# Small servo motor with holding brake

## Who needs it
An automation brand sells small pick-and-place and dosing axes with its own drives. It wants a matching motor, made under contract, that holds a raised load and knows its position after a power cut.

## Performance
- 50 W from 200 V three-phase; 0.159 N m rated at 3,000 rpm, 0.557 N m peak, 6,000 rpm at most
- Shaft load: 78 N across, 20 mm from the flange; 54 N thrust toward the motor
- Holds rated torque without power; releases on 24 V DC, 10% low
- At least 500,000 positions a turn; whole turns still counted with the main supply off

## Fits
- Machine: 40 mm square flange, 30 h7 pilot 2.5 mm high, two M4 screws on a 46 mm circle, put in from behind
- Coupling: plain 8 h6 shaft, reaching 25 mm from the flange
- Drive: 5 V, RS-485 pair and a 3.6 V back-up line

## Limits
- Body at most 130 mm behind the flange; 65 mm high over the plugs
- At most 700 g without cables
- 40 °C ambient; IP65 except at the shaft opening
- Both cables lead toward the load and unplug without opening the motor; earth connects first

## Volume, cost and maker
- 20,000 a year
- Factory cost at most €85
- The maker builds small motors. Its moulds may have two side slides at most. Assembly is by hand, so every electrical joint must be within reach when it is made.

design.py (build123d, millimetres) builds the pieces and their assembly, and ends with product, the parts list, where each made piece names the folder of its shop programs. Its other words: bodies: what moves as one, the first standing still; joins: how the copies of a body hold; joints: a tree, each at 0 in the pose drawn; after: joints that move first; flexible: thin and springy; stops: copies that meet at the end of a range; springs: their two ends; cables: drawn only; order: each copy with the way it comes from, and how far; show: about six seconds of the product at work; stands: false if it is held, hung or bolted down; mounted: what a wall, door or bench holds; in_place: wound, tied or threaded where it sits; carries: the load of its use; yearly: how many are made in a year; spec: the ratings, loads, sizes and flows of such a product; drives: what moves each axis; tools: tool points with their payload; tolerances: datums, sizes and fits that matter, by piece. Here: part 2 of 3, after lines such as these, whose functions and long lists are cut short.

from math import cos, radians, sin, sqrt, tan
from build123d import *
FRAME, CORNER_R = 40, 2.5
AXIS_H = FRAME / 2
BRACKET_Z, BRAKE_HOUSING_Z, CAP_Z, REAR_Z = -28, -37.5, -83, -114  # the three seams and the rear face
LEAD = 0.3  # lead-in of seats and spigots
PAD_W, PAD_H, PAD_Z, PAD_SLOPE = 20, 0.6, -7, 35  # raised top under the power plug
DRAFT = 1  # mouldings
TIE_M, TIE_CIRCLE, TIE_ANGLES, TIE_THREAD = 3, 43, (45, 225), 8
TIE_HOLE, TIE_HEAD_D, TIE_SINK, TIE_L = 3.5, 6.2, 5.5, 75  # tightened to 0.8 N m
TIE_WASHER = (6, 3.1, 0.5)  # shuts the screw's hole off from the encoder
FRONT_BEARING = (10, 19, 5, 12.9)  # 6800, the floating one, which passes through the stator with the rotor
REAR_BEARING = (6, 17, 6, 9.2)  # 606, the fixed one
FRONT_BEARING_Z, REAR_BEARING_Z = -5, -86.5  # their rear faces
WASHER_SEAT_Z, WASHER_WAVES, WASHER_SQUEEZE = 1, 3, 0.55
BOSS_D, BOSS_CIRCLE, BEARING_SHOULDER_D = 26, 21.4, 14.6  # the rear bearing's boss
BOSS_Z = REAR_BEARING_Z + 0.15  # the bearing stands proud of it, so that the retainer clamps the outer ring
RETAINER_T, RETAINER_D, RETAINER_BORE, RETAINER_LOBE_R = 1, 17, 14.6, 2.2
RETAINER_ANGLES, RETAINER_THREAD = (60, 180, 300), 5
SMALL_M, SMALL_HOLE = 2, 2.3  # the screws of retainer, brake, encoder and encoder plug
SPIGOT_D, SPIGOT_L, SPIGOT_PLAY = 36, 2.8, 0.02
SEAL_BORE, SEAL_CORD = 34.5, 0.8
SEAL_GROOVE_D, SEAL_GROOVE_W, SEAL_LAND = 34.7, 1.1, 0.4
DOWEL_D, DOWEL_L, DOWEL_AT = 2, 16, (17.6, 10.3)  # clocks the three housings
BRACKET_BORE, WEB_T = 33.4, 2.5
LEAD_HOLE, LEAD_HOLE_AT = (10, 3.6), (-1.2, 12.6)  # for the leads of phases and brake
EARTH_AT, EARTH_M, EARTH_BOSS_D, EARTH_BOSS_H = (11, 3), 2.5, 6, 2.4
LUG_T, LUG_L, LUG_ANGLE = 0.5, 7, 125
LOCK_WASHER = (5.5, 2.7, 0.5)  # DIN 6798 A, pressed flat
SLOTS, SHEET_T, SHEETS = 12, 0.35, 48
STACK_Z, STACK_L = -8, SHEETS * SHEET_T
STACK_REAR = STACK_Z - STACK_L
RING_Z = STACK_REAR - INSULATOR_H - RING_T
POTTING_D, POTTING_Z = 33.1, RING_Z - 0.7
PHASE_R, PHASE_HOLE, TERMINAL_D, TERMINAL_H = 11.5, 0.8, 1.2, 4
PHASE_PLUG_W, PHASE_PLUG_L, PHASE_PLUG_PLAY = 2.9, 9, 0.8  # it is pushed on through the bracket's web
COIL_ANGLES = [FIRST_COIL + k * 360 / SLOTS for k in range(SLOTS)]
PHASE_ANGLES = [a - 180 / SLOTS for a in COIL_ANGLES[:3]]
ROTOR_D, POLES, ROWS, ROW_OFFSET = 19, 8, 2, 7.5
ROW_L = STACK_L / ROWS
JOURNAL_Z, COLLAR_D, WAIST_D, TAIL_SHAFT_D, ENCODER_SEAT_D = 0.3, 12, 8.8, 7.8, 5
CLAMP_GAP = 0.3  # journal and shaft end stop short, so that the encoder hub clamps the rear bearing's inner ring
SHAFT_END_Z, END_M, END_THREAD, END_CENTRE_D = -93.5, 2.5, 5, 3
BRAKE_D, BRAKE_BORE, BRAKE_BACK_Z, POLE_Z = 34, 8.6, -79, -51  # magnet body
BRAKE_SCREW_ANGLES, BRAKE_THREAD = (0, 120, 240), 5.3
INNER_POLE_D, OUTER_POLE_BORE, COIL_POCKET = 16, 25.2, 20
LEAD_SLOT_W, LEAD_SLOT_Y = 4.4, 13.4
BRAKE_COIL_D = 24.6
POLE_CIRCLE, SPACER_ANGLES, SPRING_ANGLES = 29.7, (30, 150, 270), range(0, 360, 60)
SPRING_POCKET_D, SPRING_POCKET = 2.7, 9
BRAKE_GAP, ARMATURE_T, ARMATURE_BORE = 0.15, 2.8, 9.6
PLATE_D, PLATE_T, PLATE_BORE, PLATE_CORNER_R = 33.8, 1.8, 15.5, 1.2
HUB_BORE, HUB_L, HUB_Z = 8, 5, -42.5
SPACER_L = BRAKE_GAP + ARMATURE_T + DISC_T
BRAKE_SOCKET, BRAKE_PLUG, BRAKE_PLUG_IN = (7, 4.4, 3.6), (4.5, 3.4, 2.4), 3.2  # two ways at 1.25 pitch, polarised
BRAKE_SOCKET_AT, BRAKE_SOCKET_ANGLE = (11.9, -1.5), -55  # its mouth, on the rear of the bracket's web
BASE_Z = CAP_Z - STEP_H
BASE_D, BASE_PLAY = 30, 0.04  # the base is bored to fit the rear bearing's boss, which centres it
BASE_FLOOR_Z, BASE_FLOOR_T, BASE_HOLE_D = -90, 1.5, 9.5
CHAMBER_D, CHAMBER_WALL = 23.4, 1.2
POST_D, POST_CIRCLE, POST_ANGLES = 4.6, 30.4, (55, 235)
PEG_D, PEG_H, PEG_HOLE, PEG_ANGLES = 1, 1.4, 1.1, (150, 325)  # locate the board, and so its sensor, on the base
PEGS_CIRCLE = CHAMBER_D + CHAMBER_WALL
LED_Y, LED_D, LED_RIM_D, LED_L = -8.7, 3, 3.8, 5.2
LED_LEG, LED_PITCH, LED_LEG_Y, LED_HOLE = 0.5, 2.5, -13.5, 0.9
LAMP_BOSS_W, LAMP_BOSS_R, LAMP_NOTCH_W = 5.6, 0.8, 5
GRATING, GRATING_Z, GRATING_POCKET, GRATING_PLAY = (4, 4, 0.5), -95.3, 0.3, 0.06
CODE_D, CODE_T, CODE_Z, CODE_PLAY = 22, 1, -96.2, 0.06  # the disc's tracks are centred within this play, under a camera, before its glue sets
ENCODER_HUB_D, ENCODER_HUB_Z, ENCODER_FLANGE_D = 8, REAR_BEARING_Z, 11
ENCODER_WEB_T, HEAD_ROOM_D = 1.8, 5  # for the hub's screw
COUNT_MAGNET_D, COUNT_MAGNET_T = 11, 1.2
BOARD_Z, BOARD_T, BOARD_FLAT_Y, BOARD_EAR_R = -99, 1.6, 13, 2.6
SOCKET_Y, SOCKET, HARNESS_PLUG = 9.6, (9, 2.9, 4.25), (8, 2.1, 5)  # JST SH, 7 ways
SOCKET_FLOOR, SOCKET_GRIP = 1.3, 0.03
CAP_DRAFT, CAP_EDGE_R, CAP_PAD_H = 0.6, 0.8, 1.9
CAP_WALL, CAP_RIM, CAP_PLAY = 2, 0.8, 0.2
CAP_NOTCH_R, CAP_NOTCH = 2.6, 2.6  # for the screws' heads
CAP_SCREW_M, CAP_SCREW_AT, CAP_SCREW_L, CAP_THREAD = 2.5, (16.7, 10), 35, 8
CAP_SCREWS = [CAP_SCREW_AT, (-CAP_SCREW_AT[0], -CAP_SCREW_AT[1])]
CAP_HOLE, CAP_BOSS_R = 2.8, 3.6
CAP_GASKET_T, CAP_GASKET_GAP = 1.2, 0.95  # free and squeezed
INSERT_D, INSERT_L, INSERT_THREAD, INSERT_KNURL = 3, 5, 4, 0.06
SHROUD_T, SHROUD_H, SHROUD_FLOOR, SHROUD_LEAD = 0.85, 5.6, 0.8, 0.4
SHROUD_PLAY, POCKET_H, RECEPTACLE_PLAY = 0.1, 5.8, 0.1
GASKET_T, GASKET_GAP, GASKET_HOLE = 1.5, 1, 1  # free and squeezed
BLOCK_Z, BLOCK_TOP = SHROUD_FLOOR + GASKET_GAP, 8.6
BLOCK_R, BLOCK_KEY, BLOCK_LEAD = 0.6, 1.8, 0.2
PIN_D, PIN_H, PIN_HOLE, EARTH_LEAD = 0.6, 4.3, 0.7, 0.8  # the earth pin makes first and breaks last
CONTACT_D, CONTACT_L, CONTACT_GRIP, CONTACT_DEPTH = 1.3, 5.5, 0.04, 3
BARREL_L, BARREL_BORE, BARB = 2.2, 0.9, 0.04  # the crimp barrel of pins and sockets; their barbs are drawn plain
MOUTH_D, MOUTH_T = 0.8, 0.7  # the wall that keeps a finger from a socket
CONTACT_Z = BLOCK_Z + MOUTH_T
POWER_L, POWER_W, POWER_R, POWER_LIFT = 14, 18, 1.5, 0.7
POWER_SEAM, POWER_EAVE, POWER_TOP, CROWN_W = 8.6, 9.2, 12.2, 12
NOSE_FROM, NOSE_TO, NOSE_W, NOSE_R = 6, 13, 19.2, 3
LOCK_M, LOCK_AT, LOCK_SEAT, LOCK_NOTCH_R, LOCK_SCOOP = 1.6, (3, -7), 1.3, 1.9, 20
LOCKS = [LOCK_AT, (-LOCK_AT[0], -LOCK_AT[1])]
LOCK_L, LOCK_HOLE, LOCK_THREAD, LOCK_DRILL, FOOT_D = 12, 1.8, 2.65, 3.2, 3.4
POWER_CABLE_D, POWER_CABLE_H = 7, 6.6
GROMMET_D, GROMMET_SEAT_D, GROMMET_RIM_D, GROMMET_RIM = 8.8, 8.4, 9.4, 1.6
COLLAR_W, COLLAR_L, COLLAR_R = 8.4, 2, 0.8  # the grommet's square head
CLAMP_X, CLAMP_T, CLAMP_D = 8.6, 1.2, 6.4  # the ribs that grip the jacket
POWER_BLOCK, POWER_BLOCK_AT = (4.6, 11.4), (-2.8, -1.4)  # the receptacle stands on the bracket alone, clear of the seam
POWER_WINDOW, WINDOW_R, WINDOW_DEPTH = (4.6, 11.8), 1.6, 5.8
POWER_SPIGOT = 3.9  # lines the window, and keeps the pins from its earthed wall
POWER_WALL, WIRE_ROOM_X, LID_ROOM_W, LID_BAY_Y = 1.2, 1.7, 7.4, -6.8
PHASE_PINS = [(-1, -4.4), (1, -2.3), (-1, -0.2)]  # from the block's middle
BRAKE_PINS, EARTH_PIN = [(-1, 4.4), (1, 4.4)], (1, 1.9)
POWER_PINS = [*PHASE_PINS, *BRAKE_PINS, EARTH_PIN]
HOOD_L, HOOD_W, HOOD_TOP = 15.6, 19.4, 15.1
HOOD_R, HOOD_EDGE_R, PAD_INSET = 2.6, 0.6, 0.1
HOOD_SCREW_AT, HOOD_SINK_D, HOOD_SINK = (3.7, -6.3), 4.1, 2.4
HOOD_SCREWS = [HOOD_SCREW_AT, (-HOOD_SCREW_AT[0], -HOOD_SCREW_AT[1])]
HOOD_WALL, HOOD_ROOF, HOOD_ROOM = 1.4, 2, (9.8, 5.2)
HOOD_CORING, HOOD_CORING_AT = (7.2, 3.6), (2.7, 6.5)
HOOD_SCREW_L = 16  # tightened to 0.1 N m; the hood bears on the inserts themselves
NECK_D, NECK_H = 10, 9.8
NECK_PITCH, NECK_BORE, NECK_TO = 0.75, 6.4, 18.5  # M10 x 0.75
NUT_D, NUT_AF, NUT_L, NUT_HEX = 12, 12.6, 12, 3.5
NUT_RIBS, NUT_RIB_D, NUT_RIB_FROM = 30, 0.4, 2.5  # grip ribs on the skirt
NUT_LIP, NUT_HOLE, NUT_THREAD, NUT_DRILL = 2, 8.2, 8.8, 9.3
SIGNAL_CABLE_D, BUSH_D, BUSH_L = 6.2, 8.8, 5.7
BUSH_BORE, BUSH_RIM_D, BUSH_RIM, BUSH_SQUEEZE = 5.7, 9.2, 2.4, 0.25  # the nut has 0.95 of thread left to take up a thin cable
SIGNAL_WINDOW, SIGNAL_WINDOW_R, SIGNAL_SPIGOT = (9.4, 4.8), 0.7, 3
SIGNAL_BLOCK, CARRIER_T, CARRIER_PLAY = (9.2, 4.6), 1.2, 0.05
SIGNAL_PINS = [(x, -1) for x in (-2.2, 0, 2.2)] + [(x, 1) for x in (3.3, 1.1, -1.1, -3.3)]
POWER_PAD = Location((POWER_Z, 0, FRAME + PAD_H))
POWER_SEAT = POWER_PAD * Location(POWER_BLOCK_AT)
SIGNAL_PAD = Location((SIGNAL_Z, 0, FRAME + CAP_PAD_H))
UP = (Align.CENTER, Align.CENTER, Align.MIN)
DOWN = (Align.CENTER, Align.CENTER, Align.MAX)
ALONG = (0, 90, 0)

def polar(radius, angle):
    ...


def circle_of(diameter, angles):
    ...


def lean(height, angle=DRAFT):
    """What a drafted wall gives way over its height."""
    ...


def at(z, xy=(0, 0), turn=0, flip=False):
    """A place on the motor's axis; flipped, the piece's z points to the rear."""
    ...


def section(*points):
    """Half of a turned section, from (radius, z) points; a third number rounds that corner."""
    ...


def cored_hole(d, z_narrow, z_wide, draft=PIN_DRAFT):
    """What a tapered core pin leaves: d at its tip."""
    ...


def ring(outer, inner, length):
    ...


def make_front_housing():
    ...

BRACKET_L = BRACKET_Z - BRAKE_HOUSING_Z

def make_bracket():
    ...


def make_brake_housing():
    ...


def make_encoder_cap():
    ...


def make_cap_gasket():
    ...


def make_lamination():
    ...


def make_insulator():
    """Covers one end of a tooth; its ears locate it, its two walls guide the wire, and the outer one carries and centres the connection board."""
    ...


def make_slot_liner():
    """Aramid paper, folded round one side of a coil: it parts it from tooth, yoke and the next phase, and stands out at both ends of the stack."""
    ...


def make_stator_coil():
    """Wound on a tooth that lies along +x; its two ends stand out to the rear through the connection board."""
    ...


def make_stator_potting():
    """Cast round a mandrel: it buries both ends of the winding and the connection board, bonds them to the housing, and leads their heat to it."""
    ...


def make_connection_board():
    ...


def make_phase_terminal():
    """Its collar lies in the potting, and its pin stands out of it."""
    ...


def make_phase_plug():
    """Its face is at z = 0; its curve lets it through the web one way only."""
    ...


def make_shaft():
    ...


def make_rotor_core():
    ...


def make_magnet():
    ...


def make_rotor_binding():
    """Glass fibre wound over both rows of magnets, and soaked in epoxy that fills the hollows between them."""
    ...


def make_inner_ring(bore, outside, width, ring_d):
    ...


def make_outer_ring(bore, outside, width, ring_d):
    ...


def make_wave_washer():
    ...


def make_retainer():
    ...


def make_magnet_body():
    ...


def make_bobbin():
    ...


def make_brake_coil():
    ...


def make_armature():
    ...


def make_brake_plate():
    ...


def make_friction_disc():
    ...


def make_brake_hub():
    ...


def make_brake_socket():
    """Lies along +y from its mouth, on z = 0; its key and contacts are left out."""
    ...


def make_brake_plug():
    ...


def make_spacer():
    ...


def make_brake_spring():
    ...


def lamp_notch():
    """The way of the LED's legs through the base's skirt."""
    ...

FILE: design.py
def make_encoder_base(room=None):
    """Sits on the rear bearing's boss, holds the LED, shuts the disc in and carries the board. room: the skirt's inside before it is bored."""
    floor, top, lamp = (z - BASE_Z for z in (BASE_FLOOR_Z, BOARD_Z, GRATING_Z))
    back, pilot, rim, chamber = floor - BASE_FLOOR_T, (BOSS_D + BASE_PLAY) / 2, BASE_D / 2, CHAMBER_D / 2
    slope = lean(back - top)
    with BuildPart() as base:
        revolve(section((BASE_HOLE_D / 2, 0), (rim, 0), (rim - lean(-back), back), (chamber + CHAMBER_WALL + slope, back), (chamber + CHAMBER_WALL, top),
                        (chamber, top), (chamber - slope, back), (BASE_HOLE_D / 2, back)), Axis.Z)
        with Locations(*circle_of(POST_CIRCLE, POST_ANGLES)):
            add(cored_hole(POST_D, top, 0, DRAFT / 2))
        revolve(section((0, 0), *(room or [(pilot + LEAD, 0), (pilot, -LEAD), (pilot, floor)]), (0, floor)), Axis.Z, mode=Mode.SUBTRACT)
        with Locations(*circle_of(POST_CIRCLE, POST_ANGLES)):
            add(cored_hole(SMALL_HOLE, top / 2, 0, DRAFT / 2), mode=Mode.SUBTRACT)
            add(cored_hole(SMALL_HOLE, top / 2, top, DRAFT / 2), mode=Mode.SUBTRACT)
        with BuildSketch(Plane.XY.offset(back)):
            with PolarLocations(chamber + CHAMBER_WALL, len(POST_ANGLES), POST_ANGLES[0]):
                Rectangle(1.4, POST_D - 1.6)
        extrude(amount=back - top, dir=(0, 0, -1), taper=DRAFT / 2)
        with Locations(*[(*xy, top) for xy in circle_of(PEGS_CIRCLE, PEG_ANGLES)]):
            add(revolve(section((0, 0), (PEG_D / 2, 0), (PEG_D / 2, LEAD - PEG_H), (PEG_D / 4, -PEG_H), (0, -PEG_H)), Axis.Z, mode=Mode.PRIVATE))
        with BuildSketch(Plane.XY.offset(lamp - GRATING_POCKET)):
            with Locations((0, LED_Y + LAMP_BOSS_W / 2)):
                RectangleRounded(LAMP_BOSS_W, chamber + LED_Y + LAMP_BOSS_W / 2 + 0.3, LAMP_BOSS_R, align=(Align.CENTER, Align.MAX))
        extrude(amount=back - lamp + GRATING_POCKET, taper=-DRAFT)
        with Locations((0, LED_Y, lamp)):
            Box(GRATING[0] + GRATING_PLAY, GRATING[1] + GRATING_PLAY, GRATING_POCKET, align=DOWN, mode=Mode.SUBTRACT)
        with Locations((0, LED_Y)):
            add(cored_hole(LED_D + 0.06, lamp, floor, DRAFT / 2), mode=Mode.SUBTRACT)
            add(cored_hole(LED_RIM_D + 0.2, floor - 1, floor, DRAFT), mode=Mode.SUBTRACT)
        add(lamp_notch(), mode=Mode.SUBTRACT)
    return base.part


def make_led():
    """A 3 mm infrared LED, shining to the rear, with its legs formed back to the board."""
    bend, reach = 1.2, BASE_FLOOR_Z - BOARD_Z + BOARD_T + 0.6
    with BuildPart() as led:
        Cylinder(LED_RIM_D / 2, 1, align=DOWN)
        Cylinder(LED_D / 2, LED_L, align=DOWN)
        fillet(led.edges().group_by(Axis.Z)[0], LED_D / 2 - 0.1)
        with Locations(*[(side * LED_PITCH / 2, 0) for side in (-1, 1)]):
            Box(LED_LEG, LED_LEG, bend, align=UP)
            with Locations((0, (LED_LEG_Y - LED_Y) / 2, bend)):
                Box(LED_LEG, LED_Y - LED_LEG_Y, LED_LEG, align=DOWN)
            with Locations((0, LED_LEG_Y - LED_Y, bend)):
                Box(LED_LEG, LED_LEG, bend + reach, align=DOWN)
    return led.part


def make_grating():
    with BuildPart() as grating:
        Box(*GRATING, align=DOWN)
    return grating.part


def encoder_hub_outside():
    """From the front face to the rear one, as (radius, z)."""
    r, seat, end = ENCODER_HUB_D / 2, CODE_Z - ENCODER_HUB_Z, CODE_Z - CODE_T - COUNT_MAGNET_T - ENCODER_HUB_Z
    return [(r, 0), (r, seat + 1.5), (ENCODER_FLANGE_D / 2, seat + 1.5), (ENCODER_FLANGE_D / 2, seat), (r, seat), (r, end + LEAD), (r - LEAD, end)]


def make_encoder_hub():
    floor, end = SHAFT_END_Z - CLAMP_GAP - ENCODER_HUB_Z, encoder_hub_outside()[-1][1]
    bore, hole, web = ENCODER_SEAT_D / 2, CAP_HOLE / 2, floor - ENCODER_WEB_T
    with BuildPart() as hub:
        revolve(section(*encoder_hub_outside(), (HEAD_ROOM_D / 2, end), (HEAD_ROOM_D / 2, web), (hole, web), (hole, floor),
                        (bore, floor), (bore, -LEAD), (bore + LEAD, 0)), Axis.Z)
    return hub.part


def board_outline():
    with BuildSketch() as shape:
        Circle(BASE_D / 2)
        with PolarLocations(POST_CIRCLE / 2 - BOARD_EAR_R, len(POST_ANGLES), POST_ANGLES[0]):
            SlotCenterToCenter(2 * BOARD_EAR_R, 2 * BOARD_EAR_R)
        fillet([v for v in shape.vertices() if abs(Vector(v).length - BASE_D / 2) < 0.01 and abs(v.Y) > 0.01], 0.5)
        with Locations((0, BOARD_FLAT_Y)):
            RectangleRounded(SOCKET[0], BASE_D, 1, align=(Align.CENTER, Align.MIN), mode=Mode.SUBTRACT)
    return shape.sketch


def make_encoder_board():
    """Its top, faces the rear."""
    with BuildPart() as board:
        with BuildSketch(Plane((0, 0, BOARD_T), (1, 0, 0), (0, 0, -1))):
            add(board_outline())
            with Locations(*circle_of(POST_CIRCLE, POST_ANGLES)):
                Circle(SMALL_HOLE / 2, mode=Mode.SUBTRACT)
            with Locations(*[(side * LED_PITCH / 2, LED_LEG_Y) for side in (-1, 1)]):
                Circle(LED_HOLE / 2, mode=Mode.SUBTRACT)
            with Locations(*circle_of(PEGS_CIRCLE, PEG_ANGLES)):
                Circle(PEG_HOLE / 2, mode=Mode.SUBTRACT)
        extrude(amount=BOARD_T)
    return board.part


def make_board_socket():
    with BuildPart() as socket:
        Box(*SOCKET, align=DOWN)
        with Locations((0, 0, -SOCKET_FLOOR)):
            Box(*HARNESS_PLUG, align=DOWN, mode=Mode.SUBTRACT)
    return socket.part


def make_harness_plug():
    with BuildPart() as plug:
        Box(HARNESS_PLUG[0] + SOCKET_GRIP, *HARNESS_PLUG[1:], align=DOWN)
    return plug.part


# ======================================================================== plugs


def block_outline(block, grow=0):
    """A contact block from above; its cut corner is the key."""
    x, y, key = block[0] / 2 + grow, block[1] / 2 + grow, BLOCK_KEY + grow * (2 - sqrt(2))
    with BuildSketch() as shape:
        Polygon((x, y), (-x, y), (-x, -y), (x - key, -y), (x, key - y), align=None)
        fillet(shape.vertices(), BLOCK_R + grow)
    return shape.sketch


def shroud_outline(block, grow=0):
    wall = SHROUD_PLAY + SHROUD_T + grow
    with BuildSketch() as shape:
        RectangleRounded(block[0] + 2 * wall, block[1] + 2 * wall, BLOCK_R + wall)
    return shape.sketch


def shroud_pocket(block, mouth, roof):
    """The room in a plug that takes the shroud, with a lead-in at its mouth."""
    with BuildPart() as pocket:
        extrude(shroud_outline(block, SHROUD_PLAY), roof, taper=DRAFT / 2)
        with BuildSketch(Plane.XY.offset(mouth)) as rim:
            add(shroud_outline(block, SHROUD_PLAY + LEAD))
        extrude(amount=2 * LEAD, taper=45)
        extrude(rim.sketch, -POWER_LIFT)
    return pocket.part


def contact_block(block):
    """The part of a plug that enters the shroud."""
    with BuildPart() as part:
        with BuildSketch(Plane.XY.offset(BLOCK_Z)):
            add(block_outline(block))
        extrude(amount=POCKET_H - BLOCK_Z, taper=-DRAFT / 2)
        chamfer(part.edges().group_by(Axis.Z)[0], BLOCK_LEAD)
    return part.part


def contact_cell(length):
    """The cell of one socket, from its funnel in the mating face up."""
    mouth, cell = MOUTH_D / 2, CONTACT_D / 2
    return revolve(section((0, 0), (cell, 0), (mouth, cell - mouth), (mouth, MOUTH_T), (cell, MOUTH_T), (cell, MOUTH_T + CONTACT_L),
                           (cell + 0.08, length), (0, length)), Axis.Z, mode=Mode.PRIVATE)


def gasket(block, pins):
    """Lies on the shroud's floor, and lifts out to be renewed."""
    with BuildPart() as part:
        with BuildSketch():
            add(block_outline(block, SHROUD_PLAY / 2))
            with Locations(*pins):
                Circle(GASKET_HOLE / 2, mode=Mode.SUBTRACT)
        extrude(amount=GASKET_T)
    return part.part


def receptacle(block, window, corner, spigot, pins):
    """Its shroud stands on the pad, and its spigot is bonded in the window; the crimped pins are pushed in from below."""
    with BuildPart() as part:
        extrude(shroud_outline(block), SHROUD_H, taper=DRAFT / 2)
        chamfer(part.edges().group_by(Axis.Z)[-1], SHROUD_LEAD)
        with BuildSketch(Plane.XY.offset(SHROUD_FLOOR)):
            add(block_outline(block, SHROUD_PLAY))
        extrude(amount=SHROUD_H, taper=-DRAFT / 2, mode=Mode.SUBTRACT)
        with BuildSketch():
            RectangleRounded(window[0] - RECEPTACLE_PLAY, window[1] - RECEPTACLE_PLAY, corner)
        extrude(amount=-spigot, taper=DRAFT / 2)
        with Locations(*pins):
            Cylinder(PIN_HOLE / 2, SHROUD_FLOOR, align=UP, mode=Mode.SUBTRACT)
            Cylinder(CONTACT_D / 2, spigot, align=DOWN, mode=Mode.SUBTRACT)
    return part.part


def make_power_gasket():
    return gasket(POWER_BLOCK, POWER_PINS)


def make_power_receptacle():
    return receptacle(POWER_BLOCK, POWER_WINDOW, WINDOW_R, POWER_SPIGOT, POWER_PINS)


def make_signal_gasket():
    return gasket(SIGNAL_BLOCK, SIGNAL_PINS)


def make_signal_receptacle():
    return receptacle(SIGNAL_BLOCK, SIGNAL_WINDOW, SIGNAL_WINDOW_R, SIGNAL_SPIGOT, SIGNAL_PINS)


def power_outline(inset=0):
    """The power plug from above: the contact part and the wider nose that holds the cable."""
    with BuildSketch() as shape:
        with Locations(((NOSE_FROM + NOSE_R) / 2 - POWER_L / 4, 0)):
            RectangleRounded(POWER_L / 2 + NOSE_FROM + NOSE_R - 2 * inset, POWER_W - 2 * inset, max(POWER_R - inset, 0.6))
        with Locations(((NOSE_FROM + NOSE_TO) / 2, 0)):
            RectangleRounded(NOSE_TO - NOSE_FROM - 2 * inset, NOSE_W - 2 * inset, NOSE_R - inset)
    return shape.sketch


def power_room(grow=0):
    """The room for the wires, before the contact block and round the column of the front lock screw."""
    with BuildSketch() as shape:
        with Locations(((WIRE_ROOM_X + NOSE_TO - POWER_WALL) / 2, 0)):
            RectangleRounded(NOSE_TO - POWER_WALL - WIRE_ROOM_X + 2 * grow, POWER_W - 2 * POWER_WALL + 2 * grow, NOSE_R - 1 + grow)
        with Locations((LOCK_AT[0] - LOCK_NOTCH_R, LOCK_AT[1] - LOCK_NOTCH_R)):
            RectangleRounded(4 * LOCK_NOTCH_R - 2 * grow, 4 * LOCK_NOTCH_R - 2 * grow, LOCK_NOTCH_R - grow, mode=Mode.SUBTRACT)
    return shape.sketch


def cable_notch(grow=0):
    """The opening in the plug's front wall, across x, from the cable's axis up to the seam; the lid's tongue fills it."""
    half, high = GROMMET_SEAT_D / 2 + 1 + grow, POWER_SEAM - POWER_CABLE_H
    with BuildSketch(Plane.YZ.offset(NOSE_TO - POWER_WALL - 0.5)) as shape:
        with Locations((0, POWER_CABLE_H)):
            Polygon((-half, 0), (half, 0), (half + lean(high, 5), high), (-half - lean(high, 5), high), align=None)
    return shape.sketch


def grommet_seat(length=2 * POWER_WALL):
    """The hole in the front wall that squeezes the grommet."""
    with BuildPart() as seat:
        with Locations(Location((NOSE_TO - POWER_WALL - 0.5, 0, POWER_CABLE_H), ALONG)):
            Cylinder(GROMMET_SEAT_D / 2, length, align=UP)
    return seat.part


def cable_rib(root, tip):
    """Takes the cable's pull off the contacts: one stands in the body, and one hangs in the lid."""
    with BuildPart() as rib:
        with BuildSketch(Plane.XY.offset(root)):
            with Locations((CLAMP_X, 0)):
                Rectangle(CLAMP_T, GROMMET_SEAT_D)
        extrude(amount=tip - root, taper=DRAFT)
        with Locations(Location((CLAMP_X, 0, POWER_CABLE_H), ALONG)):
            Cylinder(CLAMP_D / 2, 2 * CLAMP_T, mode=Mode.SUBTRACT)
    return rib.part


def make_power_plug():
    """Stands on its nose and on a foot under each screw."""
    floor = POWER_LIFT + POWER_WALL
    with BuildPart() as plug:
        with BuildSketch(Plane.XY.offset(POWER_SEAM)):
            add(power_outline())
        extrude(amount=-POWER_SEAM, taper=DRAFT / 2)
        with Locations((NOSE_FROM - 1, 0)):
            Box(POWER_L, NOSE_W, POWER_LIFT, align=(Align.MAX, Align.CENTER, Align.MIN), mode=Mode.SUBTRACT)
        with Locations(*LOCKS):
            Cylinder(FOOT_D / 2, POWER_LIFT, align=UP)
        with BuildSketch(Plane.XY.offset(POWER_SEAM)):
            add(power_room())
        extrude(amount=floor - POWER_SEAM, taper=DRAFT / 2, mode=Mode.SUBTRACT)
        add(cable_rib(floor, POWER_CABLE_H - 1))
        extrude(cable_notch(), 2 * POWER_WALL, mode=Mode.SUBTRACT)
        add(grommet_seat(), mode=Mode.SUBTRACT)
        with Locations(POWER_BLOCK_AT):
            add(shroud_pocket(POWER_BLOCK, POWER_LIFT, POCKET_H), mode=Mode.SUBTRACT)
            add(contact_block(POWER_BLOCK))
            with Locations(*[(*xy, BLOCK_Z) for xy in POWER_PINS]):
                add(contact_cell(BLOCK_TOP - BLOCK_Z), mode=Mode.SUBTRACT)
        with Locations(*LOCKS):
            add(cored_hole(LOCK_HOLE, POWER_SEAM, 0, DRAFT / 2), mode=Mode.SUBTRACT)
    return plug.part


def crown(inset=0):
    """The lid's sloping shoulders, as a solid that trims it."""
    side, top, eave = NOSE_W / 2 + 0.5 - inset, POWER_TOP - inset, POWER_EAVE - inset / 2
    with BuildPart() as roof:
        with BuildSketch(Plane.YZ) as end:
            Polygon((-side, 0), (side, 0), (side, eave), (CROWN_W / 2 - inset / 2, top), (inset / 2 - CROWN_W / 2, top), (-side, eave), align=None)
            fillet(end.vertices().group_by(Axis.Y)[-1], 3 - inset)
        extrude(amount=NOSE_TO + 1, both=True)
    return roof.part


def lid_room():
    with BuildPart() as room:
        with BuildSketch(Plane.XY.offset(POWER_SEAM)):
            with Locations(((NOSE_TO - POWER_L / 2) / 2, 0)):
                RectangleRounded(NOSE_TO + POWER_L / 2 - 2 * POWER_WALL, LID_ROOM_W, 1)
            with Locations((POWER_WALL - POWER_L / 2, LID_BAY_Y)):
                RectangleRounded(POWER_L / 2 - 1.5 * POWER_WALL, -LID_BAY_Y, 1, align=(Align.MIN, Align.MIN))
            with Locations((NOSE_TO - POWER_WALL, 0)):
                RectangleRounded(NOSE_TO - NOSE_FROM - 1.6, GROMMET_SEAT_D + 4, 1, align=(Align.MAX, Align.CENTER))
        extrude(amount=POWER_TOP - POWER_SEAM, taper=DRAFT)
        add(crown(POWER_WALL), mode=Mode.INTERSECT)
        add(cable_rib(POWER_TOP, POWER_SEAM), mode=Mode.SUBTRACT)
    return room.part


def make_power_lid():
    seat, high = POWER_SEAM + LOCK_SEAT, POWER_TOP - POWER_SEAM
    with BuildPart() as lid:
        with BuildSketch(Plane.XY.offset(POWER_SEAM)):
            add(power_outline())
        extrude(amount=high + 1, taper=2 * DRAFT)
        add(crown(), mode=Mode.INTERSECT)
        add(lid_room(), mode=Mode.SUBTRACT)
        with BuildPart():
            extrude(cable_notch(-0.1), 2 * POWER_WALL)
            with Locations((NOSE_TO - POWER_WALL, 0, 0)):
                Box(POWER_WALL, NOSE_W, POWER_SEAM, align=(Align.MIN, Align.CENTER, Align.MIN), mode=Mode.INTERSECT)
        add(grommet_seat(), mode=Mode.SUBTRACT)
        with BuildSketch(Plane.XY.offset(seat)):
            with Locations(*[(x, y + LOCK_NOTCH_R * y / abs(y)) for x, y in LOCKS]):
                SlotCenterToCenter(2 * LOCK_NOTCH_R, 2 * LOCK_NOTCH_R, rotation=90)
        extrude(amount=high, taper=-LOCK_SCOOP, mode=Mode.SUBTRACT)
        with Locations(*LOCKS):
            Cylinder(LOCK_HOLE / 2, POWER_TOP, align=UP, mode=Mode.SUBTRACT)
    return lid.part


def make_grommet():
    """The plug's wall squeezes its waist, between the rim inside and the square head outside."""
    head = GROMMET_RIM + POWER_WALL + 0.15
    with BuildPart() as grommet:
        Cylinder(GROMMET_RIM_D / 2, GROMMET_RIM, align=UP)
        Cylinder(GROMMET_D / 2, head, align=UP)
        with BuildSketch(Plane.XY.offset(head)):
            RectangleRounded(COLLAR_W, COLLAR_W, COLLAR_R)
        extrude(amount=COLLAR_L)
        Cylinder(POWER_CABLE_D / 2, head + COLLAR_L, align=UP, mode=Mode.SUBTRACT)
    return grommet.part


CARRIER_TOP = POCKET_H + CARRIER_T


def hood_room():
    """The inside of the hood: the pocket for shroud and carrier, the room for the wires above it, and a coring beside each screw."""
    with BuildPart() as room:
        add(shroud_pocket(SIGNAL_BLOCK, 0, CARRIER_TOP))
        with BuildSketch():
            RectangleRounded(*HOOD_ROOM, 0.8)
            with Locations(HOOD_CORING_AT, (-HOOD_CORING_AT[0], -HOOD_CORING_AT[1])):
                RectangleRounded(*HOOD_CORING, 1.2)
        extrude(amount=HOOD_TOP - HOOD_ROOF, taper=DRAFT / 2)
    return room.part


def neck_bore():
    with BuildPart() as bore:
        with Locations(Location((0, 0, NECK_H), ALONG)):
            add(cored_hole(NECK_BORE, HOOD_ROOM[0] / 2 - 1.2, NECK_TO))
    return bore.part


def make_signal_hood():
    with BuildPart() as hood:
        with BuildSketch(Plane.XY.offset(NECK_H)) as waist:
            RectangleRounded(HOOD_L, HOOD_W, HOOD_R)
        extrude(amount=HOOD_TOP - NECK_H, taper=DRAFT)
        extrude(waist.sketch, -NECK_H, taper=DRAFT / 2)
        fillet(hood.edges().group_by(Axis.Z)[-1], HOOD_EDGE_R)
        with Locations(Location((HOOD_L / 2 - HOOD_WALL, 0, NECK_H), ALONG)):
            Cylinder(NECK_D / 2, NECK_TO - HOOD_L / 2 + HOOD_WALL, align=UP)
        chamfer(hood.edges().group_by(Axis.X)[-1], NECK_PITCH / 2)
        add(hood_room(), mode=Mode.SUBTRACT)
        add(neck_bore(), mode=Mode.SUBTRACT)
        with Locations(*HOOD_SCREWS):
            add(cored_hole(SMALL_HOLE - 0.1, HOOD_TOP - HOOD_SINK, 0, DRAFT / 2), mode=Mode.SUBTRACT)
            add(cored_hole(HOOD_SINK_D, HOOD_TOP - HOOD_SINK, HOOD_TOP, DRAFT), mode=Mode.SUBTRACT)
    return hood.part


def make_contact_carrier():
    """Its flange is bonded in the hood's pocket, once the crimped sockets are in their cells."""
    with BuildPart() as carrier:
        add(contact_block(SIGNAL_BLOCK))
        with BuildSketch(Plane.XY.offset(POCKET_H)):
            add(shroud_outline(SIGNAL_BLOCK, SHROUD_PLAY - CARRIER_PLAY - lean(CARRIER_TOP, DRAFT / 2)))
        extrude(amount=CARRIER_T)
        with BuildSketch(Plane.XY.offset(CARRIER_TOP)):
            add(block_outline(SIGNAL_BLOCK))
        extrude(amount=BLOCK_TOP - CARRIER_TOP)
        with Locations(*[(*xy, BLOCK_Z) for xy in SIGNAL_PINS]):
            add(contact_cell(BLOCK_TOP - BLOCK_Z), mode=Mode.SUBTRACT)
    return carrier.part


def gland_nut_blank():
    """The nut's outside and its lip."""
    skirt, corner = NUT_L - NUT_HEX, NUT_AF / sqrt(3)
    with BuildPart() as nut:
        with BuildSketch(Plane.XY.offset(skirt)):
            RegularPolygon(NUT_AF / 2, 6, major_radius=False)
        extrude(amount=NUT_HEX, taper=DRAFT)
        revolve(section((NUT_AF / 2 - 0.3, NUT_L), (corner - 0.3, NUT_L - 0.6), (corner - 0.3 + lean(NUT_HEX), skirt), (NUT_AF, skirt), (NUT_AF, NUT_L)),
                Axis.Z, mode=Mode.SUBTRACT)
        add(cored_hole(NUT_D, 0, skirt, CAP_DRAFT))
        with PolarLocations(NUT_D / 2, NUT_RIBS):
            add(cored_hole(NUT_RIB_D, NUT_RIB_FROM, skirt, CAP_DRAFT))
        Cylinder(NUT_HOLE / 2, NUT_L, align=UP, mode=Mode.SUBTRACT)
    return nut.part


def make_gland_nut():
    with BuildPart() as nut:
        add(gland_nut_blank())
        Cylinder(NECK_D / 2, NUT_THREAD, align=UP, mode=Mode.SUBTRACT)
        Cylinder(NUT_DRILL / 2, NUT_L - NUT_LIP, align=UP, mode=Mode.SUBTRACT)
    return nut.part


def make_gland_bush():
    """The nut's lip lies in its waist, and squeezes its rim against the neck and so onto the cable."""
    bore, collar = BUSH_BORE / 2, BUSH_RIM + NUT_LIP
    with BuildPart() as bush:
        revolve(section((bore, 0), (BUSH_RIM_D / 2, 0), (BUSH_RIM_D / 2, BUSH_RIM), (NUT_HOLE / 2, BUSH_RIM), (NUT_HOLE / 2, collar),
                        (BUSH_D / 2, collar), (BUSH_D / 2, BUSH_L, 0.6), (bore, BUSH_L)), Axis.Z)
    return bush.part


def make_pin(height):
    """Its crimp barrel stops under the receptacle's floor."""
    with BuildPart() as pin:
        Cylinder(PIN_D / 2, height, align=UP)
        chamfer(pin.edges().group_by(Axis.Z)[-1], PIN_D / 4)
        Cylinder((CONTACT_D + BARB) / 2, BARREL_L, align=DOWN)
        with Locations((0, 0, -BARREL_L)):
            Cylinder(BARREL_BORE / 2, BARREL_L - 0.3, align=UP, mode=Mode.SUBTRACT)
    return pin.part


def make_contact():
    """A sprung socket below, and a crimp barrel above."""
    with BuildPart() as contact:
        Cylinder((CONTACT_D + BARB) / 2, CONTACT_L, align=UP)
        Cylinder((PIN_D - CONTACT_GRIP) / 2, CONTACT_DEPTH, align=UP, mode=Mode.SUBTRACT)
        with Locations((0, 0, CONTACT_L)):
            Cylinder(BARREL_BORE / 2, BARREL_L, align=DOWN, mode=Mode.SUBTRACT)
    return contact.part


# ======================================================================== standard parts


def make_cap_screw(m, length):
    """ISO 4762."""
    head, key = {2: (3.8, 1.5), 2.5: (4.5, 2), 3: (5.5, 2.5)}[m]
    with BuildPart() as screw:
        Cylinder(head / 2, m, align=UP)
        Cylinder(m / 2, length, align=DOWN)
        chamfer(screw.edges().group_by(Axis.Z)[0] + screw.edges().group_by(Axis.Z)[-1], m / 10)
        with BuildSketch(Plane.XY.offset(m)):
            RegularPolygon(key / 2, 6, major_radius=False)
        extrude(amount=-0.55 * m, mode=Mode.SUBTRACT)
    return screw.part


def make_lock_screw():
    """ISO 7045 M1.6."""
    with BuildPart() as screw:
        Cylinder(1.6, 1.3, align=UP)
        fillet(screw.edges().group_by(Axis.Z)[-1], 0.7)
        Cylinder(LOCK_M / 2, LOCK_L, align=DOWN)
        with BuildSketch(Plane.XY.offset(1.3)):
            Rectangle(1.6, 0.35)
            Rectangle(0.35, 1.6)
        extrude(amount=-0.8, mode=Mode.SUBTRACT)
    return screw.part


def make_insert():
    """Its closed end keeps water out of the cap."""
    with BuildPart() as insert:
        Cylinder((INSERT_D + INSERT_KNURL) / 2, INSERT_L, align=DOWN)  # the knurl is drawn plain
        Cylinder(SMALL_M / 2, INSERT_THREAD, align=DOWN, mode=Mode.SUBTRACT)
    return insert.part


def make_dowel():
    """ISO 2338."""
    with BuildPart() as dowel:
        Cylinder(DOWEL_D / 2, DOWEL_L, align=UP)
        chamfer(dowel.edges().filter_by(GeomType.CIRCLE), DOWEL_D / 10)
    return dowel.part


def make_o_ring():
    with BuildPart() as seal:
        Torus((SEAL_BORE + SEAL_CORD) / 2, SEAL_CORD / 2)
    return seal.part


def make_earth_lug():
    with BuildPart() as lug:
        with BuildSketch():
            Circle(EARTH_M)
            Rectangle(LUG_L, 2, align=(Align.MIN, Align.CENTER))
            Circle(CAP_HOLE / 2, mode=Mode.SUBTRACT)
        extrude(amount=LUG_T)
        with Locations((LUG_L, 0, 0)):
            Box(3, 2, 2, align=(Align.MAX, Align.CENTER, Align.MIN))
    return lug.part


# ======================================================================== assembly

WEB_Z = BRAKE_HOUSING_Z + WEB_T
ARMATURE_Z = POLE_Z + BRAKE_GAP
PLATE_Z = POLE_Z + SPACER_L
BOBBIN_Z = POLE_Z - COIL_POCKET
SEAL_AT = SEAL_LAND + SEAL_GROOVE_W / 2
BOARD_REAR = BOARD_Z - BOARD_T
BRAKE_SOCKET_PLACE = at(BRAKE_HOUSING_Z, turn=BRAKE_SOCKET_ANGLE) * Location(BRAKE_SOCKET_AT)
NUT_FROM = NECK_TO + BUSH_RIM - BUSH_SQUEEZE + NUT_LIP - NUT_L

if __name__ == "__main__":
    lamination, insulator, coil, core, magnet = make_lamination(), make_insulator(), make_stator_coil(), make_rotor_core(), make_magnet()
    o_ring, spring, spacer, tie_washer = make_o_ring(), make_brake_spring(), make_spacer(), ring(*TIE_WASHER)
    pin, contact, liner = make_pin(PIN_H), make_contact(), make_slot_liner()
    tie_screw, cap_screw, lock_screw = make_cap_screw(TIE_M, TIE_L), make_cap_screw(CAP_SCREW_M, CAP_SCREW_L), make_lock_screw()
    screw_5, screw_12, screw_16, screw_20 = (make_cap_screw(SMALL_M, length) for length in (5, 12, HOOD_SCREW_L, 20))
    short_screw, insert, terminal = make_cap_screw(END_M, 6), make_insert(), make_phase_terminal()
    assembly = Compound(children=[
        at(0) * make_front_housing(),  # Front housing-1
        at(BRACKET_Z) * make_bracket(),  # Intermediate bracket-1
        at(BRAKE_HOUSING_Z) * make_brake_housing(),  # Brake housing-1
        at(BRAKE_HOUSING_Z + (BRACKET_L - DOWEL_L) / 2, DOWEL_AT) * make_dowel(),  # Dowel-1
        at(CAP_Z) * make_encoder_cap(),  # Encoder cap-1
        at(CAP_Z - CAP_GASKET_T) * make_cap_gasket(),  # Cap gasket-1
        *[at(z) * o_ring for z in (BRACKET_Z + SEAL_AT, BRAKE_HOUSING_Z - SEAL_AT)],  # O-ring
        *[at(CAP_Z + TIE_SINK, xy, flip=True) * tie_washer for xy in circle_of(TIE_CIRCLE, TIE_ANGLES)],  # Sealing washer
        *[at(CAP_Z + TIE_SINK - TIE_WASHER[2], xy, flip=True) * tie_screw for xy in circle_of(TIE_CIRCLE, TIE_ANGLES)],  # Tie screw
        *[at(REAR_Z + CAP_NOTCH, xy, flip=True) * cap_screw for xy in CAP_SCREWS],  # Cap screw
        *[at(STACK_Z - (k + 1) * SHEET_T, turn=angle) * lamination for angle in COIL_ANGLES for k in range(SHEETS)],  # Stator lamination

        *[at(z, turn=angle, flip=z < STACK_Z) * insulator for angle in COIL_ANGLES for z in (STACK_Z, STACK_REAR)],  # Stator insulator
        *[at(STACK_Z - STACK_L / 2, turn=angle, flip=flip) * liner for angle in COIL_ANGLES for flip in (False, True)],  # Slot liner
        *[at(STACK_Z - STACK_L / 2, turn=angle) * coil for angle in COIL_ANGLES],  # Stator coil
        at(0) * make_stator_potting(),  # Stator potting-1
        at(RING_Z) * make_connection_board(),  # Connection board-1
        *[at(RING_Z, xy) * terminal for xy in circle_of(2 * PHASE_R, PHASE_ANGLES)],  # Phase terminal
        at(POTTING_Z) * make_phase_plug(),  # Phase plug-1
        *[at(POTTING_Z - MOUTH_T, xy, flip=True) * contact for xy in circle_of(2 * PHASE_R, PHASE_ANGLES)],  # Phase contact
        at(WEB_Z, EARTH_AT, LUG_ANGLE) * make_earth_lug(),  # Earth lug-1
        at(WEB_Z + LUG_T, EARTH_AT) * ring(*LOCK_WASHER),  # Toothed lock washer-1
        at(WEB_Z + LUG_T + LOCK_WASHER[2], EARTH_AT) * short_screw,  # Earth screw-1
        at(0) * make_shaft(),  # Shaft-1
        *[at(STACK_REAR + row * ROW_L, turn=row * ROW_OFFSET) * core for row in range(ROWS)],  # Rotor core
        *[at(STACK_REAR + row * ROW_L, turn=row * ROW_OFFSET + k * 360 / POLES) * magnet for row in range(ROWS) for k in range(POLES)],  # Rotor magnet
        at(STACK_REAR) * make_rotor_binding(),  # Rotor binding-1
        at(FRONT_BEARING_Z + FRONT_BEARING[2] - WASHER_SQUEEZE / 2) * make_wave_washer(),  # Wave washer-1
        at(FRONT_BEARING_Z) * make_inner_ring(*FRONT_BEARING),  # Front bearing inner ring-1
        at(FRONT_BEARING_Z) * make_outer_ring(*FRONT_BEARING),  # Front bearing outer ring-1
        at(REAR_BEARING_Z) * make_inner_ring(*REAR_BEARING),  # Rear bearing inner ring-1
        at(REAR_BEARING_Z) * make_outer_ring(*REAR_BEARING),  # Rear bearing outer ring-1
        at(REAR_BEARING_Z - RETAINER_T) * make_retainer(),  # Bearing retainer-1
        *[at(REAR_BEARING_Z - RETAINER_T, xy, flip=True) * screw_5 for xy in circle_of(BOSS_CIRCLE, RETAINER_ANGLES)],  # Retainer screw
        at(BRAKE_BACK_Z) * make_magnet_body(),  # Brake magnet body-1
        at(BOBBIN_Z) * make_bobbin(),  # Brake bobbin-1
        at(BOBBIN_Z) * make_brake_coil(),  # Brake coil-1
        *[at(POLE_Z - SPRING_POCKET, xy) * spring for xy in circle_of(POLE_CIRCLE, SPRING_ANGLES)],  # Brake spring
        *[at(POLE_Z, xy) * spacer for xy in circle_of(POLE_CIRCLE, SPACER_ANGLES)],  # Brake spacer
        at(ARMATURE_Z) * make_armature(),  # Brake armature-1
        at(ARMATURE_Z + ARMATURE_T) * make_friction_disc(),  # Friction disc-1
        at(PLATE_Z) * make_brake_plate(),  # Brake plate-1
        at(HUB_Z - HUB_L) * make_brake_hub(),  # Brake hub-1
        *[at(PLATE_Z + PLATE_T, xy) * screw_12 for xy in circle_of(POLE_CIRCLE, SPACER_ANGLES)],  # Brake screw
        *[at(BOSS_Z, xy, flip=True) * screw_12 for xy in circle_of(BOSS_CIRCLE, BRAKE_SCREW_ANGLES)],  # Brake screw
        BRAKE_SOCKET_PLACE * make_brake_socket(),  # Brake socket-1
        BRAKE_SOCKET_PLACE * make_brake_plug(),  # Brake plug-1
        at(BASE_Z) * make_encoder_base(),  # Encoder base-1
        at(BASE_FLOOR_Z, (0, LED_Y)) * make_led(),  # Encoder LED-1
        at(GRATING_Z, (0, LED_Y)) * make_grating(),  # Encoder grating-1
        at(ENCODER_HUB_Z) * make_encoder_hub(),  # Encoder hub-1
        at(CODE_Z - CODE_T) * ring(CODE_D, ENCODER_HUB_D + CODE_PLAY, CODE_T),  # Code disc-1
        at(CODE_Z - CODE_T - COUNT_MAGNET_T) * ring(COUNT_MAGNET_D, ENCODER_HUB_D + CODE_PLAY, COUNT_MAGNET_T),  # Turn count magnet-1
        at(SHAFT_END_Z - CLAMP_GAP - ENCODER_WEB_T, flip=True) * short_screw,  # Hub screw-1
        at(BOARD_Z, flip=True) * make_encoder_board(),  # Encoder board-1
        *[at(BOARD_REAR, xy, flip=True) * screw_20 for xy in circle_of(POST_CIRCLE, POST_ANGLES)],  # Encoder screw
        at(BOARD_REAR, (0, SOCKET_Y)) * make_board_socket(),  # Board socket-1
        at(BOARD_REAR - SOCKET_FLOOR, (0, SOCKET_Y)) * make_harness_plug(),  # Harness plug-1
        POWER_SEAT * Location((0, 0, SHROUD_FLOOR)) * make_power_gasket(),  # Power gasket-1
        POWER_SEAT * make_power_receptacle(),  # Power receptacle-1
        *[POWER_SEAT * Location(xy) * pin for xy in PHASE_PINS + BRAKE_PINS],  # Power pin
        POWER_SEAT * Location(EARTH_PIN) * make_pin(PIN_H + EARTH_LEAD),  # Earth pin-1
        POWER_PAD * make_power_plug(),  # Power plug body-1
        *[POWER_SEAT * Location((*xy, CONTACT_Z)) * contact for xy in POWER_PINS],  # Power contact
        POWER_PAD * Location((NOSE_TO - POWER_WALL - GROMMET_RIM - 0.1, 0, POWER_CABLE_H), ALONG) * make_grommet(),  # Power cable grommet-1
        POWER_PAD * make_power_lid(),  # Power plug lid-1
        *[POWER_PAD * Location((*xy, POWER_SEAM + LOCK_SEAT)) * lock_screw for xy in LOCKS],  # Lock screw
        *[SIGNAL_PAD * Location(xy) * insert for xy in HOOD_SCREWS],  # Insert
        SIGNAL_PAD * Location((0, 0, SHROUD_FLOOR)) * make_signal_gasket(),  # Signal gasket-1
        SIGNAL_PAD * make_signal_receptacle(),  # Signal receptacle-1
        *[SIGNAL_PAD * Location(xy) * pin for xy in SIGNAL_PINS],  # Signal pin
        SIGNAL_PAD * make_signal_hood(),  # Signal plug hood-1
        SIGNAL_PAD * make_contact_carrier(),  # Contact carrier-1
        *[SIGNAL_PAD * Location((*xy, CONTACT_Z)) * contact for xy in SIGNAL_PINS],  # Signal contact
        SIGNAL_PAD * Location((NECK_TO, 0, NECK_H), ALONG) * make_gland_bush(),  # Gland bush-1
        SIGNAL_PAD * Location((NUT_FROM, 0, NECK_H), ALONG) * make_gland_nut(),  # Gland nut-1
        *[SIGNAL_PAD * Location((*xy, HOOD_TOP - HOOD_SINK)) * screw_16 for xy in HOOD_SCREWS],  # Hood screw
    ])


# ======================================================================== product


def copies(name, count):
    return [f"{name}-{k + 1}" for k in range(count)]


def world(x, y, z):
    """A point of the motor's own frame, as it stands on the floor."""
    return [z, x, y + AXIS_H]


def on_pad(pad, xy, height):
    return list(pad.position + Vector(*xy, height))


def cable(d, finish, *points):
    """Through (point, direction) pairs."""
    return {"d": d, "finish": finish, "through": [["frame", list(point), list(way)] for point, way in points]}


def made(folder, material, finish, **more):
    return {"folder": folder, "material": material, "finish": finish, **more}


def drawing(datums, *features):
    return {"general": "ISO 2768-mK", "datums": [list(point) for point in datums], "features": list(features)}


def fit(d, z, size, **more):
    return {"at": [d / 2, 0, z], "size": size, **more}


def level(radius, z, band):
    return {"at": [radius, 0, z], "place": band}


def pad_level(z):
    return {"at": [PAD_W / 2 - 1, FRAME / 2 + PAD_H, z], "place": 0.03}


def each(names, way, travel):
    return [{"put": [name], "from": way, "travel": travel} for name in names]


FRONT, REAR, TOP, BOTTOM = [1, 0, 0], [-1, 0, 0], [0, 0, 1], [0, 0, -1]
LAMINATIONS, COILS, MAGNETS = copies("Stator lamination", SLOTS * SHEETS), copies("Stator coil", SLOTS), copies("Rotor magnet", ROWS * POLES)
SEGMENTS, INSULATORS = [LAMINATIONS[k * SHEETS:(k + 1) * SHEETS] for k in range(SLOTS)], copies("Stator insulator", 2 * SLOTS)
LINERS = copies("Slot liner", 2 * SLOTS)
TEETH = list(zip(SEGMENTS, INSULATORS[::2], INSULATORS[1::2], zip(LINERS[::2], LINERS[1::2]), COILS))
TERMINALS, PHASE_CONTACTS = copies("Phase terminal", len(PHASE_ANGLES)), copies("Phase contact", len(PHASE_ANGLES))
SPRINGS, SPACERS, BRAKE_SCREWS = copies("Brake spring", len(SPRING_ANGLES)), copies("Brake spacer", len(SPACER_ANGLES)), copies("Brake screw", 6)
POWER_PIN_COPIES, POWER_CONTACTS = [*copies("Power pin", len(POWER_PINS) - 1), "Earth pin-1"], copies("Power contact", len(POWER_PINS))
SIGNAL_PIN_COPIES, SIGNAL_CONTACTS = copies("Signal pin", len(SIGNAL_PINS)), copies("Signal contact", len(SIGNAL_PINS))
MAGNET_ANGLES = [row * ROW_OFFSET + k * 360 / POLES for row in range(ROWS) for k in range(POLES)]
CRIMP_PIN = {"bought": "crimp pin contact 0.6 mm, 3 A, with barbs", "material": "brass C260", "finish": "gold", "grams": 0.03}
CRIMP_SOCKET = {"bought": "crimp socket contact 0.6 mm, 3 A, with barbs", "material": "phosphor bronze", "finish": "gold", "grams": 0.05}
WIRE_D, SIGNAL_WIRE_D = 0.9, 0.6
JOINT_R = (FRAME + SPIGOT_D) / 4  # the middle of a joint face
POWER_COLOURS = ("red", "white", "blue", "black", "black", "green")
SIGNAL_COLOURS = ("red", "black", "orange", "grey", "blue", "white", "green")
POWER_JACKET, SIGNAL_JACKET = on_pad(POWER_PAD, (NOSE_FROM + 1, 0), POWER_CABLE_H), on_pad(SIGNAL_PAD, (HOOD_L / 2 + 1, 0), NECK_H)
POWER_RUN = [(POWER_JACKET, FRONT), ((-12, 0, POWER_JACKET[2]), FRONT), ((21, -3.5, 46.3), (1, -0.27, -0.06)), ((49, -16, 44.4), (1, -0.65, -0.06))]
SIGNAL_RUN = [(SIGNAL_JACKET, FRONT), ((-71, 0, 51.7), FRONT), ((-51, 5.5, 47.8), (1, 0.45, -0.18)), ((-24, 13.3, 46), (1, 0.03, -0.02)),
              ((11, 12.5, 43), (1, -0.05, -0.23)), ((41, 10, 32), (1, -0.06, -0.5)), ((60.5, 9, 19), (1, -0.05, -0.8))]


def round_guard(radius, z, angles):
    """The points of a lead that runs round the bracket's guard tube."""
    turn = 90 if angles[-1] > angles[0] else -90
    return [(world(*polar(radius, angle), z), (0, *polar(1, angle + turn))) for angle in angles]


def through_web(pin, x):
    """The points of a lead from a pin of the power receptacle to the rear of the web."""
    return [(on_pad(POWER_SEAT, pin, -BARREL_L), BOTTOM), (on_pad(POWER_SEAT, pin, -POWER_SPIGOT - 0.5), BOTTOM),
            (world(x, LEAD_HOLE_AT[1], WEB_Z), REAR), (world(x, LEAD_HOLE_AT[1], BRAKE_HOUSING_Z), REAR)]


def inner_leads():
    """From the two receptacles to the phase plug, the brake's socket, the earth screw and the encoder board, and from the brake's plug to its coil."""
    leads, tail = [], POTTING_Z - PHASE_PLUG_L
    for k, (pin, angle, colour) in enumerate(zip(PHASE_PINS, PHASE_ANGLES, POWER_COLOURS)):
        bow = round_guard(PHASE_R + (0.5, -0.7, -1.7)[k], tail - 1.8, range(128, round(angle) - 10, 30)) if k else []
        cell = polar(PHASE_R, angle)
        leads.append(cable(WIRE_D, f"{colour} plastic", *through_web(pin, 1.6 * k - 4.8), *(bow or round_guard(PHASE_R + 0.5, tail - 1.8, (128, 136))),
                           (world(*cell, tail), FRONT), (world(*cell, POTTING_Z - MOUTH_T - CONTACT_L), FRONT)))
    inward = (0, *polar(1, BRAKE_SOCKET_ANGLE + 90))
    outward, plate = [-v for v in inward], PLATE_Z + PLATE_T
    for side, pin in zip((-0.6, 0.6), BRAKE_PINS):
        back, mouth = ((BRAKE_SOCKET_PLACE * Location((side, y, -BRAKE_SOCKET[2] / 2))).position for y in (BRAKE_SOCKET[0], BRAKE_PLUG_IN - BRAKE_PLUG[0]))
        leads.append(cable(WIRE_D, "black plastic", *through_web(pin, 2.2 + side), *round_guard(PHASE_R - 0.5 + side, plate + 1.7, (55, 30, 5)), (back, outward)))
        loop = round_guard(PHASE_R - 0.8 + side, plate + 0.8, range(260, 110, -35))  # slack to plug the brake in before its housing goes on
        leads.append(cable(WIRE_D, "black plastic", (mouth, outward), *loop, (world(side, LEAD_SLOT_Y + 1.1, plate), REAR),
                           (world(side, LEAD_SLOT_Y + 1.1, POLE_Z), REAR), (world(side, BRAKE_COIL_D / 2, POLE_Z - 4), (-0.5, 0, -1))))
    barrel, way = Vector(EARTH_AT) + polar(LUG_L, LUG_ANGLE), polar(-1, LUG_ANGLE)
    leads.append(cable(WIRE_D, "green plastic", *through_web(EARTH_PIN, 0)[:2], (world(barrel.X, barrel.Y, WEB_Z + 1), (-0.3, *way))))
    mouth, back, top = BOARD_REAR - SOCKET_FLOOR - HARNESS_PLUG[2], REAR_Z + CAP_WALL + 1, BOARD_FLAT_Y + 1.6
    for k, (pin, colour) in enumerate(zip(SIGNAL_PINS, SIGNAL_COLOURS)):
        x = 3 - k
        loop = [(world(x, top - 3, back), BOTTOM), (world(x, -7, back), BOTTOM), (world(x, -10, back + 3), FRONT), (world(x, -7, back + 6), TOP),
                (world(x, SOCKET_Y - 2.5, mouth - 2.8), TOP)]  # slack to lift the cap off and pull the plug
        leads.append(cable(SIGNAL_WIRE_D, f"{colour} plastic", (on_pad(SIGNAL_PAD, pin, -BARREL_L), BOTTOM), (on_pad(SIGNAL_PAD, pin, -SIGNAL_SPIGOT - 1), BOTTOM),
                           (world(x, top, BOARD_REAR - 2), REAR),
                           (world(x, top, back + 3), REAR), *loop, (world(x, SOCKET_Y, mouth), FRONT)))
    return leads


def cores(pad, pins, colours, d, run, radius, bend):
    """Each core of a cable, from its contact in the plug through the jacket to the cut end."""
    wires = []
    for k, (pin, colour) in enumerate(zip(pins, colours)):
        across, up = polar(radius, 90 + 360 * k / len(pins))
        path = []
        for point, way in run:
            side = Vector(TOP).cross(Vector(way)).normalized()
            path.append([Vector(point) + side * across + Vector(way).normalized().cross(side) * up, way])
        path[-1][0] += Vector(run[-1][1]).normalized() * 0.3
        over = [(on_pad(pad, (x, pin[1] / 3 + 0.7), bend), FRONT) for x in (pin[0] + 1.2, 5)]
        wires.append(cable(d, f"{colour} plastic", *[(on_pad(pad, pin, z), TOP) for z in (CONTACT_Z + CONTACT_L, BLOCK_TOP)], *over, *path))
    return wires


product = {
    "name": "AC servo motor, 50 W, 40 mm frame, with holding brake and absolute encoder",
    "yearly": 20000,
    "pieces": {
        "Front housing": made("front_housing", "aluminium A380", "black paint"),  # the flange face and the pilot's rim are masked and stay bright
        "Intermediate bracket": made("bracket", "aluminium A380", "black paint"),
        "Brake housing": made("brake_housing", "aluminium A380", "black paint"),
        "Dowel": {"bought": f"ISO2338 {DOWEL_D}x{DOWEL_L}"},
        "Encoder cap": made("encoder_cap", "PBT-GF30 V0", "black plastic"),
        "Cap gasket": made("cap_gasket", "rubber NBR", "black rubber"),
        "O-ring": {"bought": f"ORING {SEAL_BORE}x{SEAL_CORD}", "material": "rubber NBR"},
        "Tie screw": {"bought": f"ISO4762 M{TIE_M}x{TIE_L}"},
        "Sealing washer": {"bought": "soft copper sealing washer 3 x 6 x 0.5", "material": "copper", "finish": "copper", "grams": 0.09},
        "Cap screw": {"bought": f"ISO4762 M{CAP_SCREW_M}x{CAP_SCREW_L}", "finish": "blackened steel"},
        "Stator lamination": made("lamination", "electrical steel M270-35A", "steel"),
        "Stator insulator": made("insulator", "PBT-GF30 V0", "white plastic"),
        "Slot liner": {"bought": "aramid insulating paper 0.15 mm, class H, cut and creased", "material": "card", "finish": "#e6dcb8 plastic", "grams": 0.03},
        "Stator coil": {"bought": "enamelled copper winding wire 0.212 mm, 135 turns, 200 V", "material": "copper", "finish": "copper", "grams": 2.1},
        "Stator potting": {"bought": "filled epoxy potting resin, class F", "material": "resin", "finish": "#3b3428 plastic", "grams": 4.5},
        "Connection board": made("connection_board", "FR4", "green"),
        "Phase terminal": {"bought": "solder pin contact 0.6 mm, 3 A", "material": "brass C260", "finish": "gold", "grams": 0.02},
        "Phase plug": made("phase_plug", "PBT-GF30 V0", "white plastic"),
        "Phase contact": CRIMP_SOCKET,
        "Earth lug": {"bought": "crimp ring terminal M2.5, earth", "material": "copper", "finish": "tin", "grams": 0.2},
        "Toothed lock washer": {"bought": "toothed lock washer DIN 6798 A 2.7", "material": "spring steel", "finish": "zinc steel", "grams": 0.05},
        "Earth screw": {"bought": f"ISO4762 M{EARTH_M}x6"},
        "Shaft": made("shaft", "steel C45", "steel"),
        "Rotor core": made("rotor_core", "sintered steel", "steel"),
        "Rotor magnet": {"bought": "NdFeB N45SH arc magnet, nickel plated", "material": "steel", "finish": "nickel", "grams": 0.61},  # NdFeB, not steel
        "Rotor binding": {"bought": "glass-fibre binding tape with epoxy", "material": "fabric", "finish": "#c9bf86 plastic", "grams": 0.7},  # glass fibre in epoxy
        "Wave washer": {"bought": "bearing preload wave washer 18.7 x 15.3, 25 N", "material": "spring steel", "finish": "steel", "flexible": True, "grams": 0.18},
        "Front bearing inner ring": {"bought": "BEARING 6800"},  # the sealed kind with C3 clearance, 6800-2RS C3
        "Front bearing outer ring": {"bought": "BEARING 6800"},
        "Rear bearing inner ring": {"bought": "deep-groove ball bearing 606-2RS C3, 6 x 17 x 6", "material": "bearing steel 100Cr6", "finish": "steel", "grams": 1.8},
        "Rear bearing outer ring": {"bought": "deep-groove ball bearing 606-2RS C3, 6 x 17 x 6", "material": "bearing steel 100Cr6", "finish": "steel", "grams": 4.4},
        "Bearing retainer": made("retainer", "steel DC01", "zinc steel"),
        "Retainer screw": {"bought": "ISO4762 M2x5, with thread lock"},
        "Brake magnet body": made("magnet_body", "sintered steel", "blackened steel"),  # soft magnetic iron
        "Brake bobbin": made("bobbin", "PBT-GF30 V0", "white plastic"),
        "Brake coil": {"bought": "enamelled copper winding wire 0.16 mm, 1780 turns, 24 V 5.6 W, for a 0.29 N m brake", "material": "copper", "finish": "copper", "grams": 21.5},
        "Brake spring": made("brake_spring", "spring steel", "steel"),
        "Brake spacer": made("spacer", "stainless steel 303", "stainless steel"),
        "Brake armature": made("armature", "steel DC01", "nickel"),
        "Friction disc": made("friction_disc", "bakelite", "#4a3a2c plastic"),  # fibre-filled phenolic lining, friction 0.3 or more
        "Brake plate": made("brake_plate", "steel DC01", "nickel"),
        "Brake hub": made("brake_hub", "sintered steel", "steel"),
        "Brake screw": {"bought": "ISO4762 M2x12, with thread lock"},
        "Brake socket": {"bought": "polarised 2-way wire-to-wire socket, 1.25 mm pitch, 1 A", "material": "PA6", "finish": "white plastic", "grams": 0.1},
        "Brake plug": {"bought": "keyed 2-way crimp plug, 1.25 mm pitch, 1 A", "material": "PA6", "finish": "white plastic", "grams": 0.05},
        "Encoder base": made("encoder_base", "PPS-GF40", "black plastic"),
        "Encoder LED": {"bought": "infrared LED 3 mm, 850 nm, 20 mA, with formed legs", "material": "PC", "finish": "clear", "grams": 0.15},
        "Encoder grating": {"bought": "chrome on glass grating, twelve fields ruled to the disc's three tracks", "material": "glass", "finish": "clear", "grams": 0.03},
        "Encoder hub": made("encoder_hub", "aluminium 6061-T6", "aluminium"),
        "Code disc": {"bought": "chrome on glass absolute encoder code disc, 20 bit", "material": "glass", "finish": "clear", "grams": 0.8},
        "Turn count magnet": {"bought": "ring magnet, magnetised across its diameter", "material": "steel", "finish": "nickel", "grams": 0.4},  # NdFeB, not steel
        "Hub screw": {"bought": f"ISO4762 M{END_M}x6, with thread lock"},
        "Encoder board": made("encoder_board", "FR4", "green"),
        "Encoder screw": {"bought": "ISO4762 M2x20, with thread lock"},
        "Board socket": {"bought": "JST BM07B-SRSS-TB socket", "material": "PA6", "finish": "white plastic", "grams": 0.15},  # high-temperature nylon with its contacts
        "Harness plug": {"bought": "JST SHR-07V-S keyed plug", "material": "PA6", "finish": "white plastic", "grams": 0.1},  # PBT with crimped contacts
        "Power gasket": made("power_gasket", "foam", "black rubber"),  # closed-cell silicone foam
        "Power receptacle": made("power_receptacle", "PBT-GF30 V0", "black plastic"),
        "Power pin": CRIMP_PIN,
        "Earth pin": CRIMP_PIN | {"bought": "long crimp pin contact 0.6 mm, 3 A, with barbs"},
        "Power plug body": made("power_plug", "PBT-GF30 V0", "#26282c plastic"),
        "Power contact": CRIMP_SOCKET,
        "Power cable grommet": made("grommet", "rubber NBR", "black rubber"),
        "Power plug lid": made("power_lid", "PBT-GF30 V0", "#26282c plastic"),
        "Lock screw": {"bought": f"ISO7045 M{LOCK_M}x{LOCK_L}"},
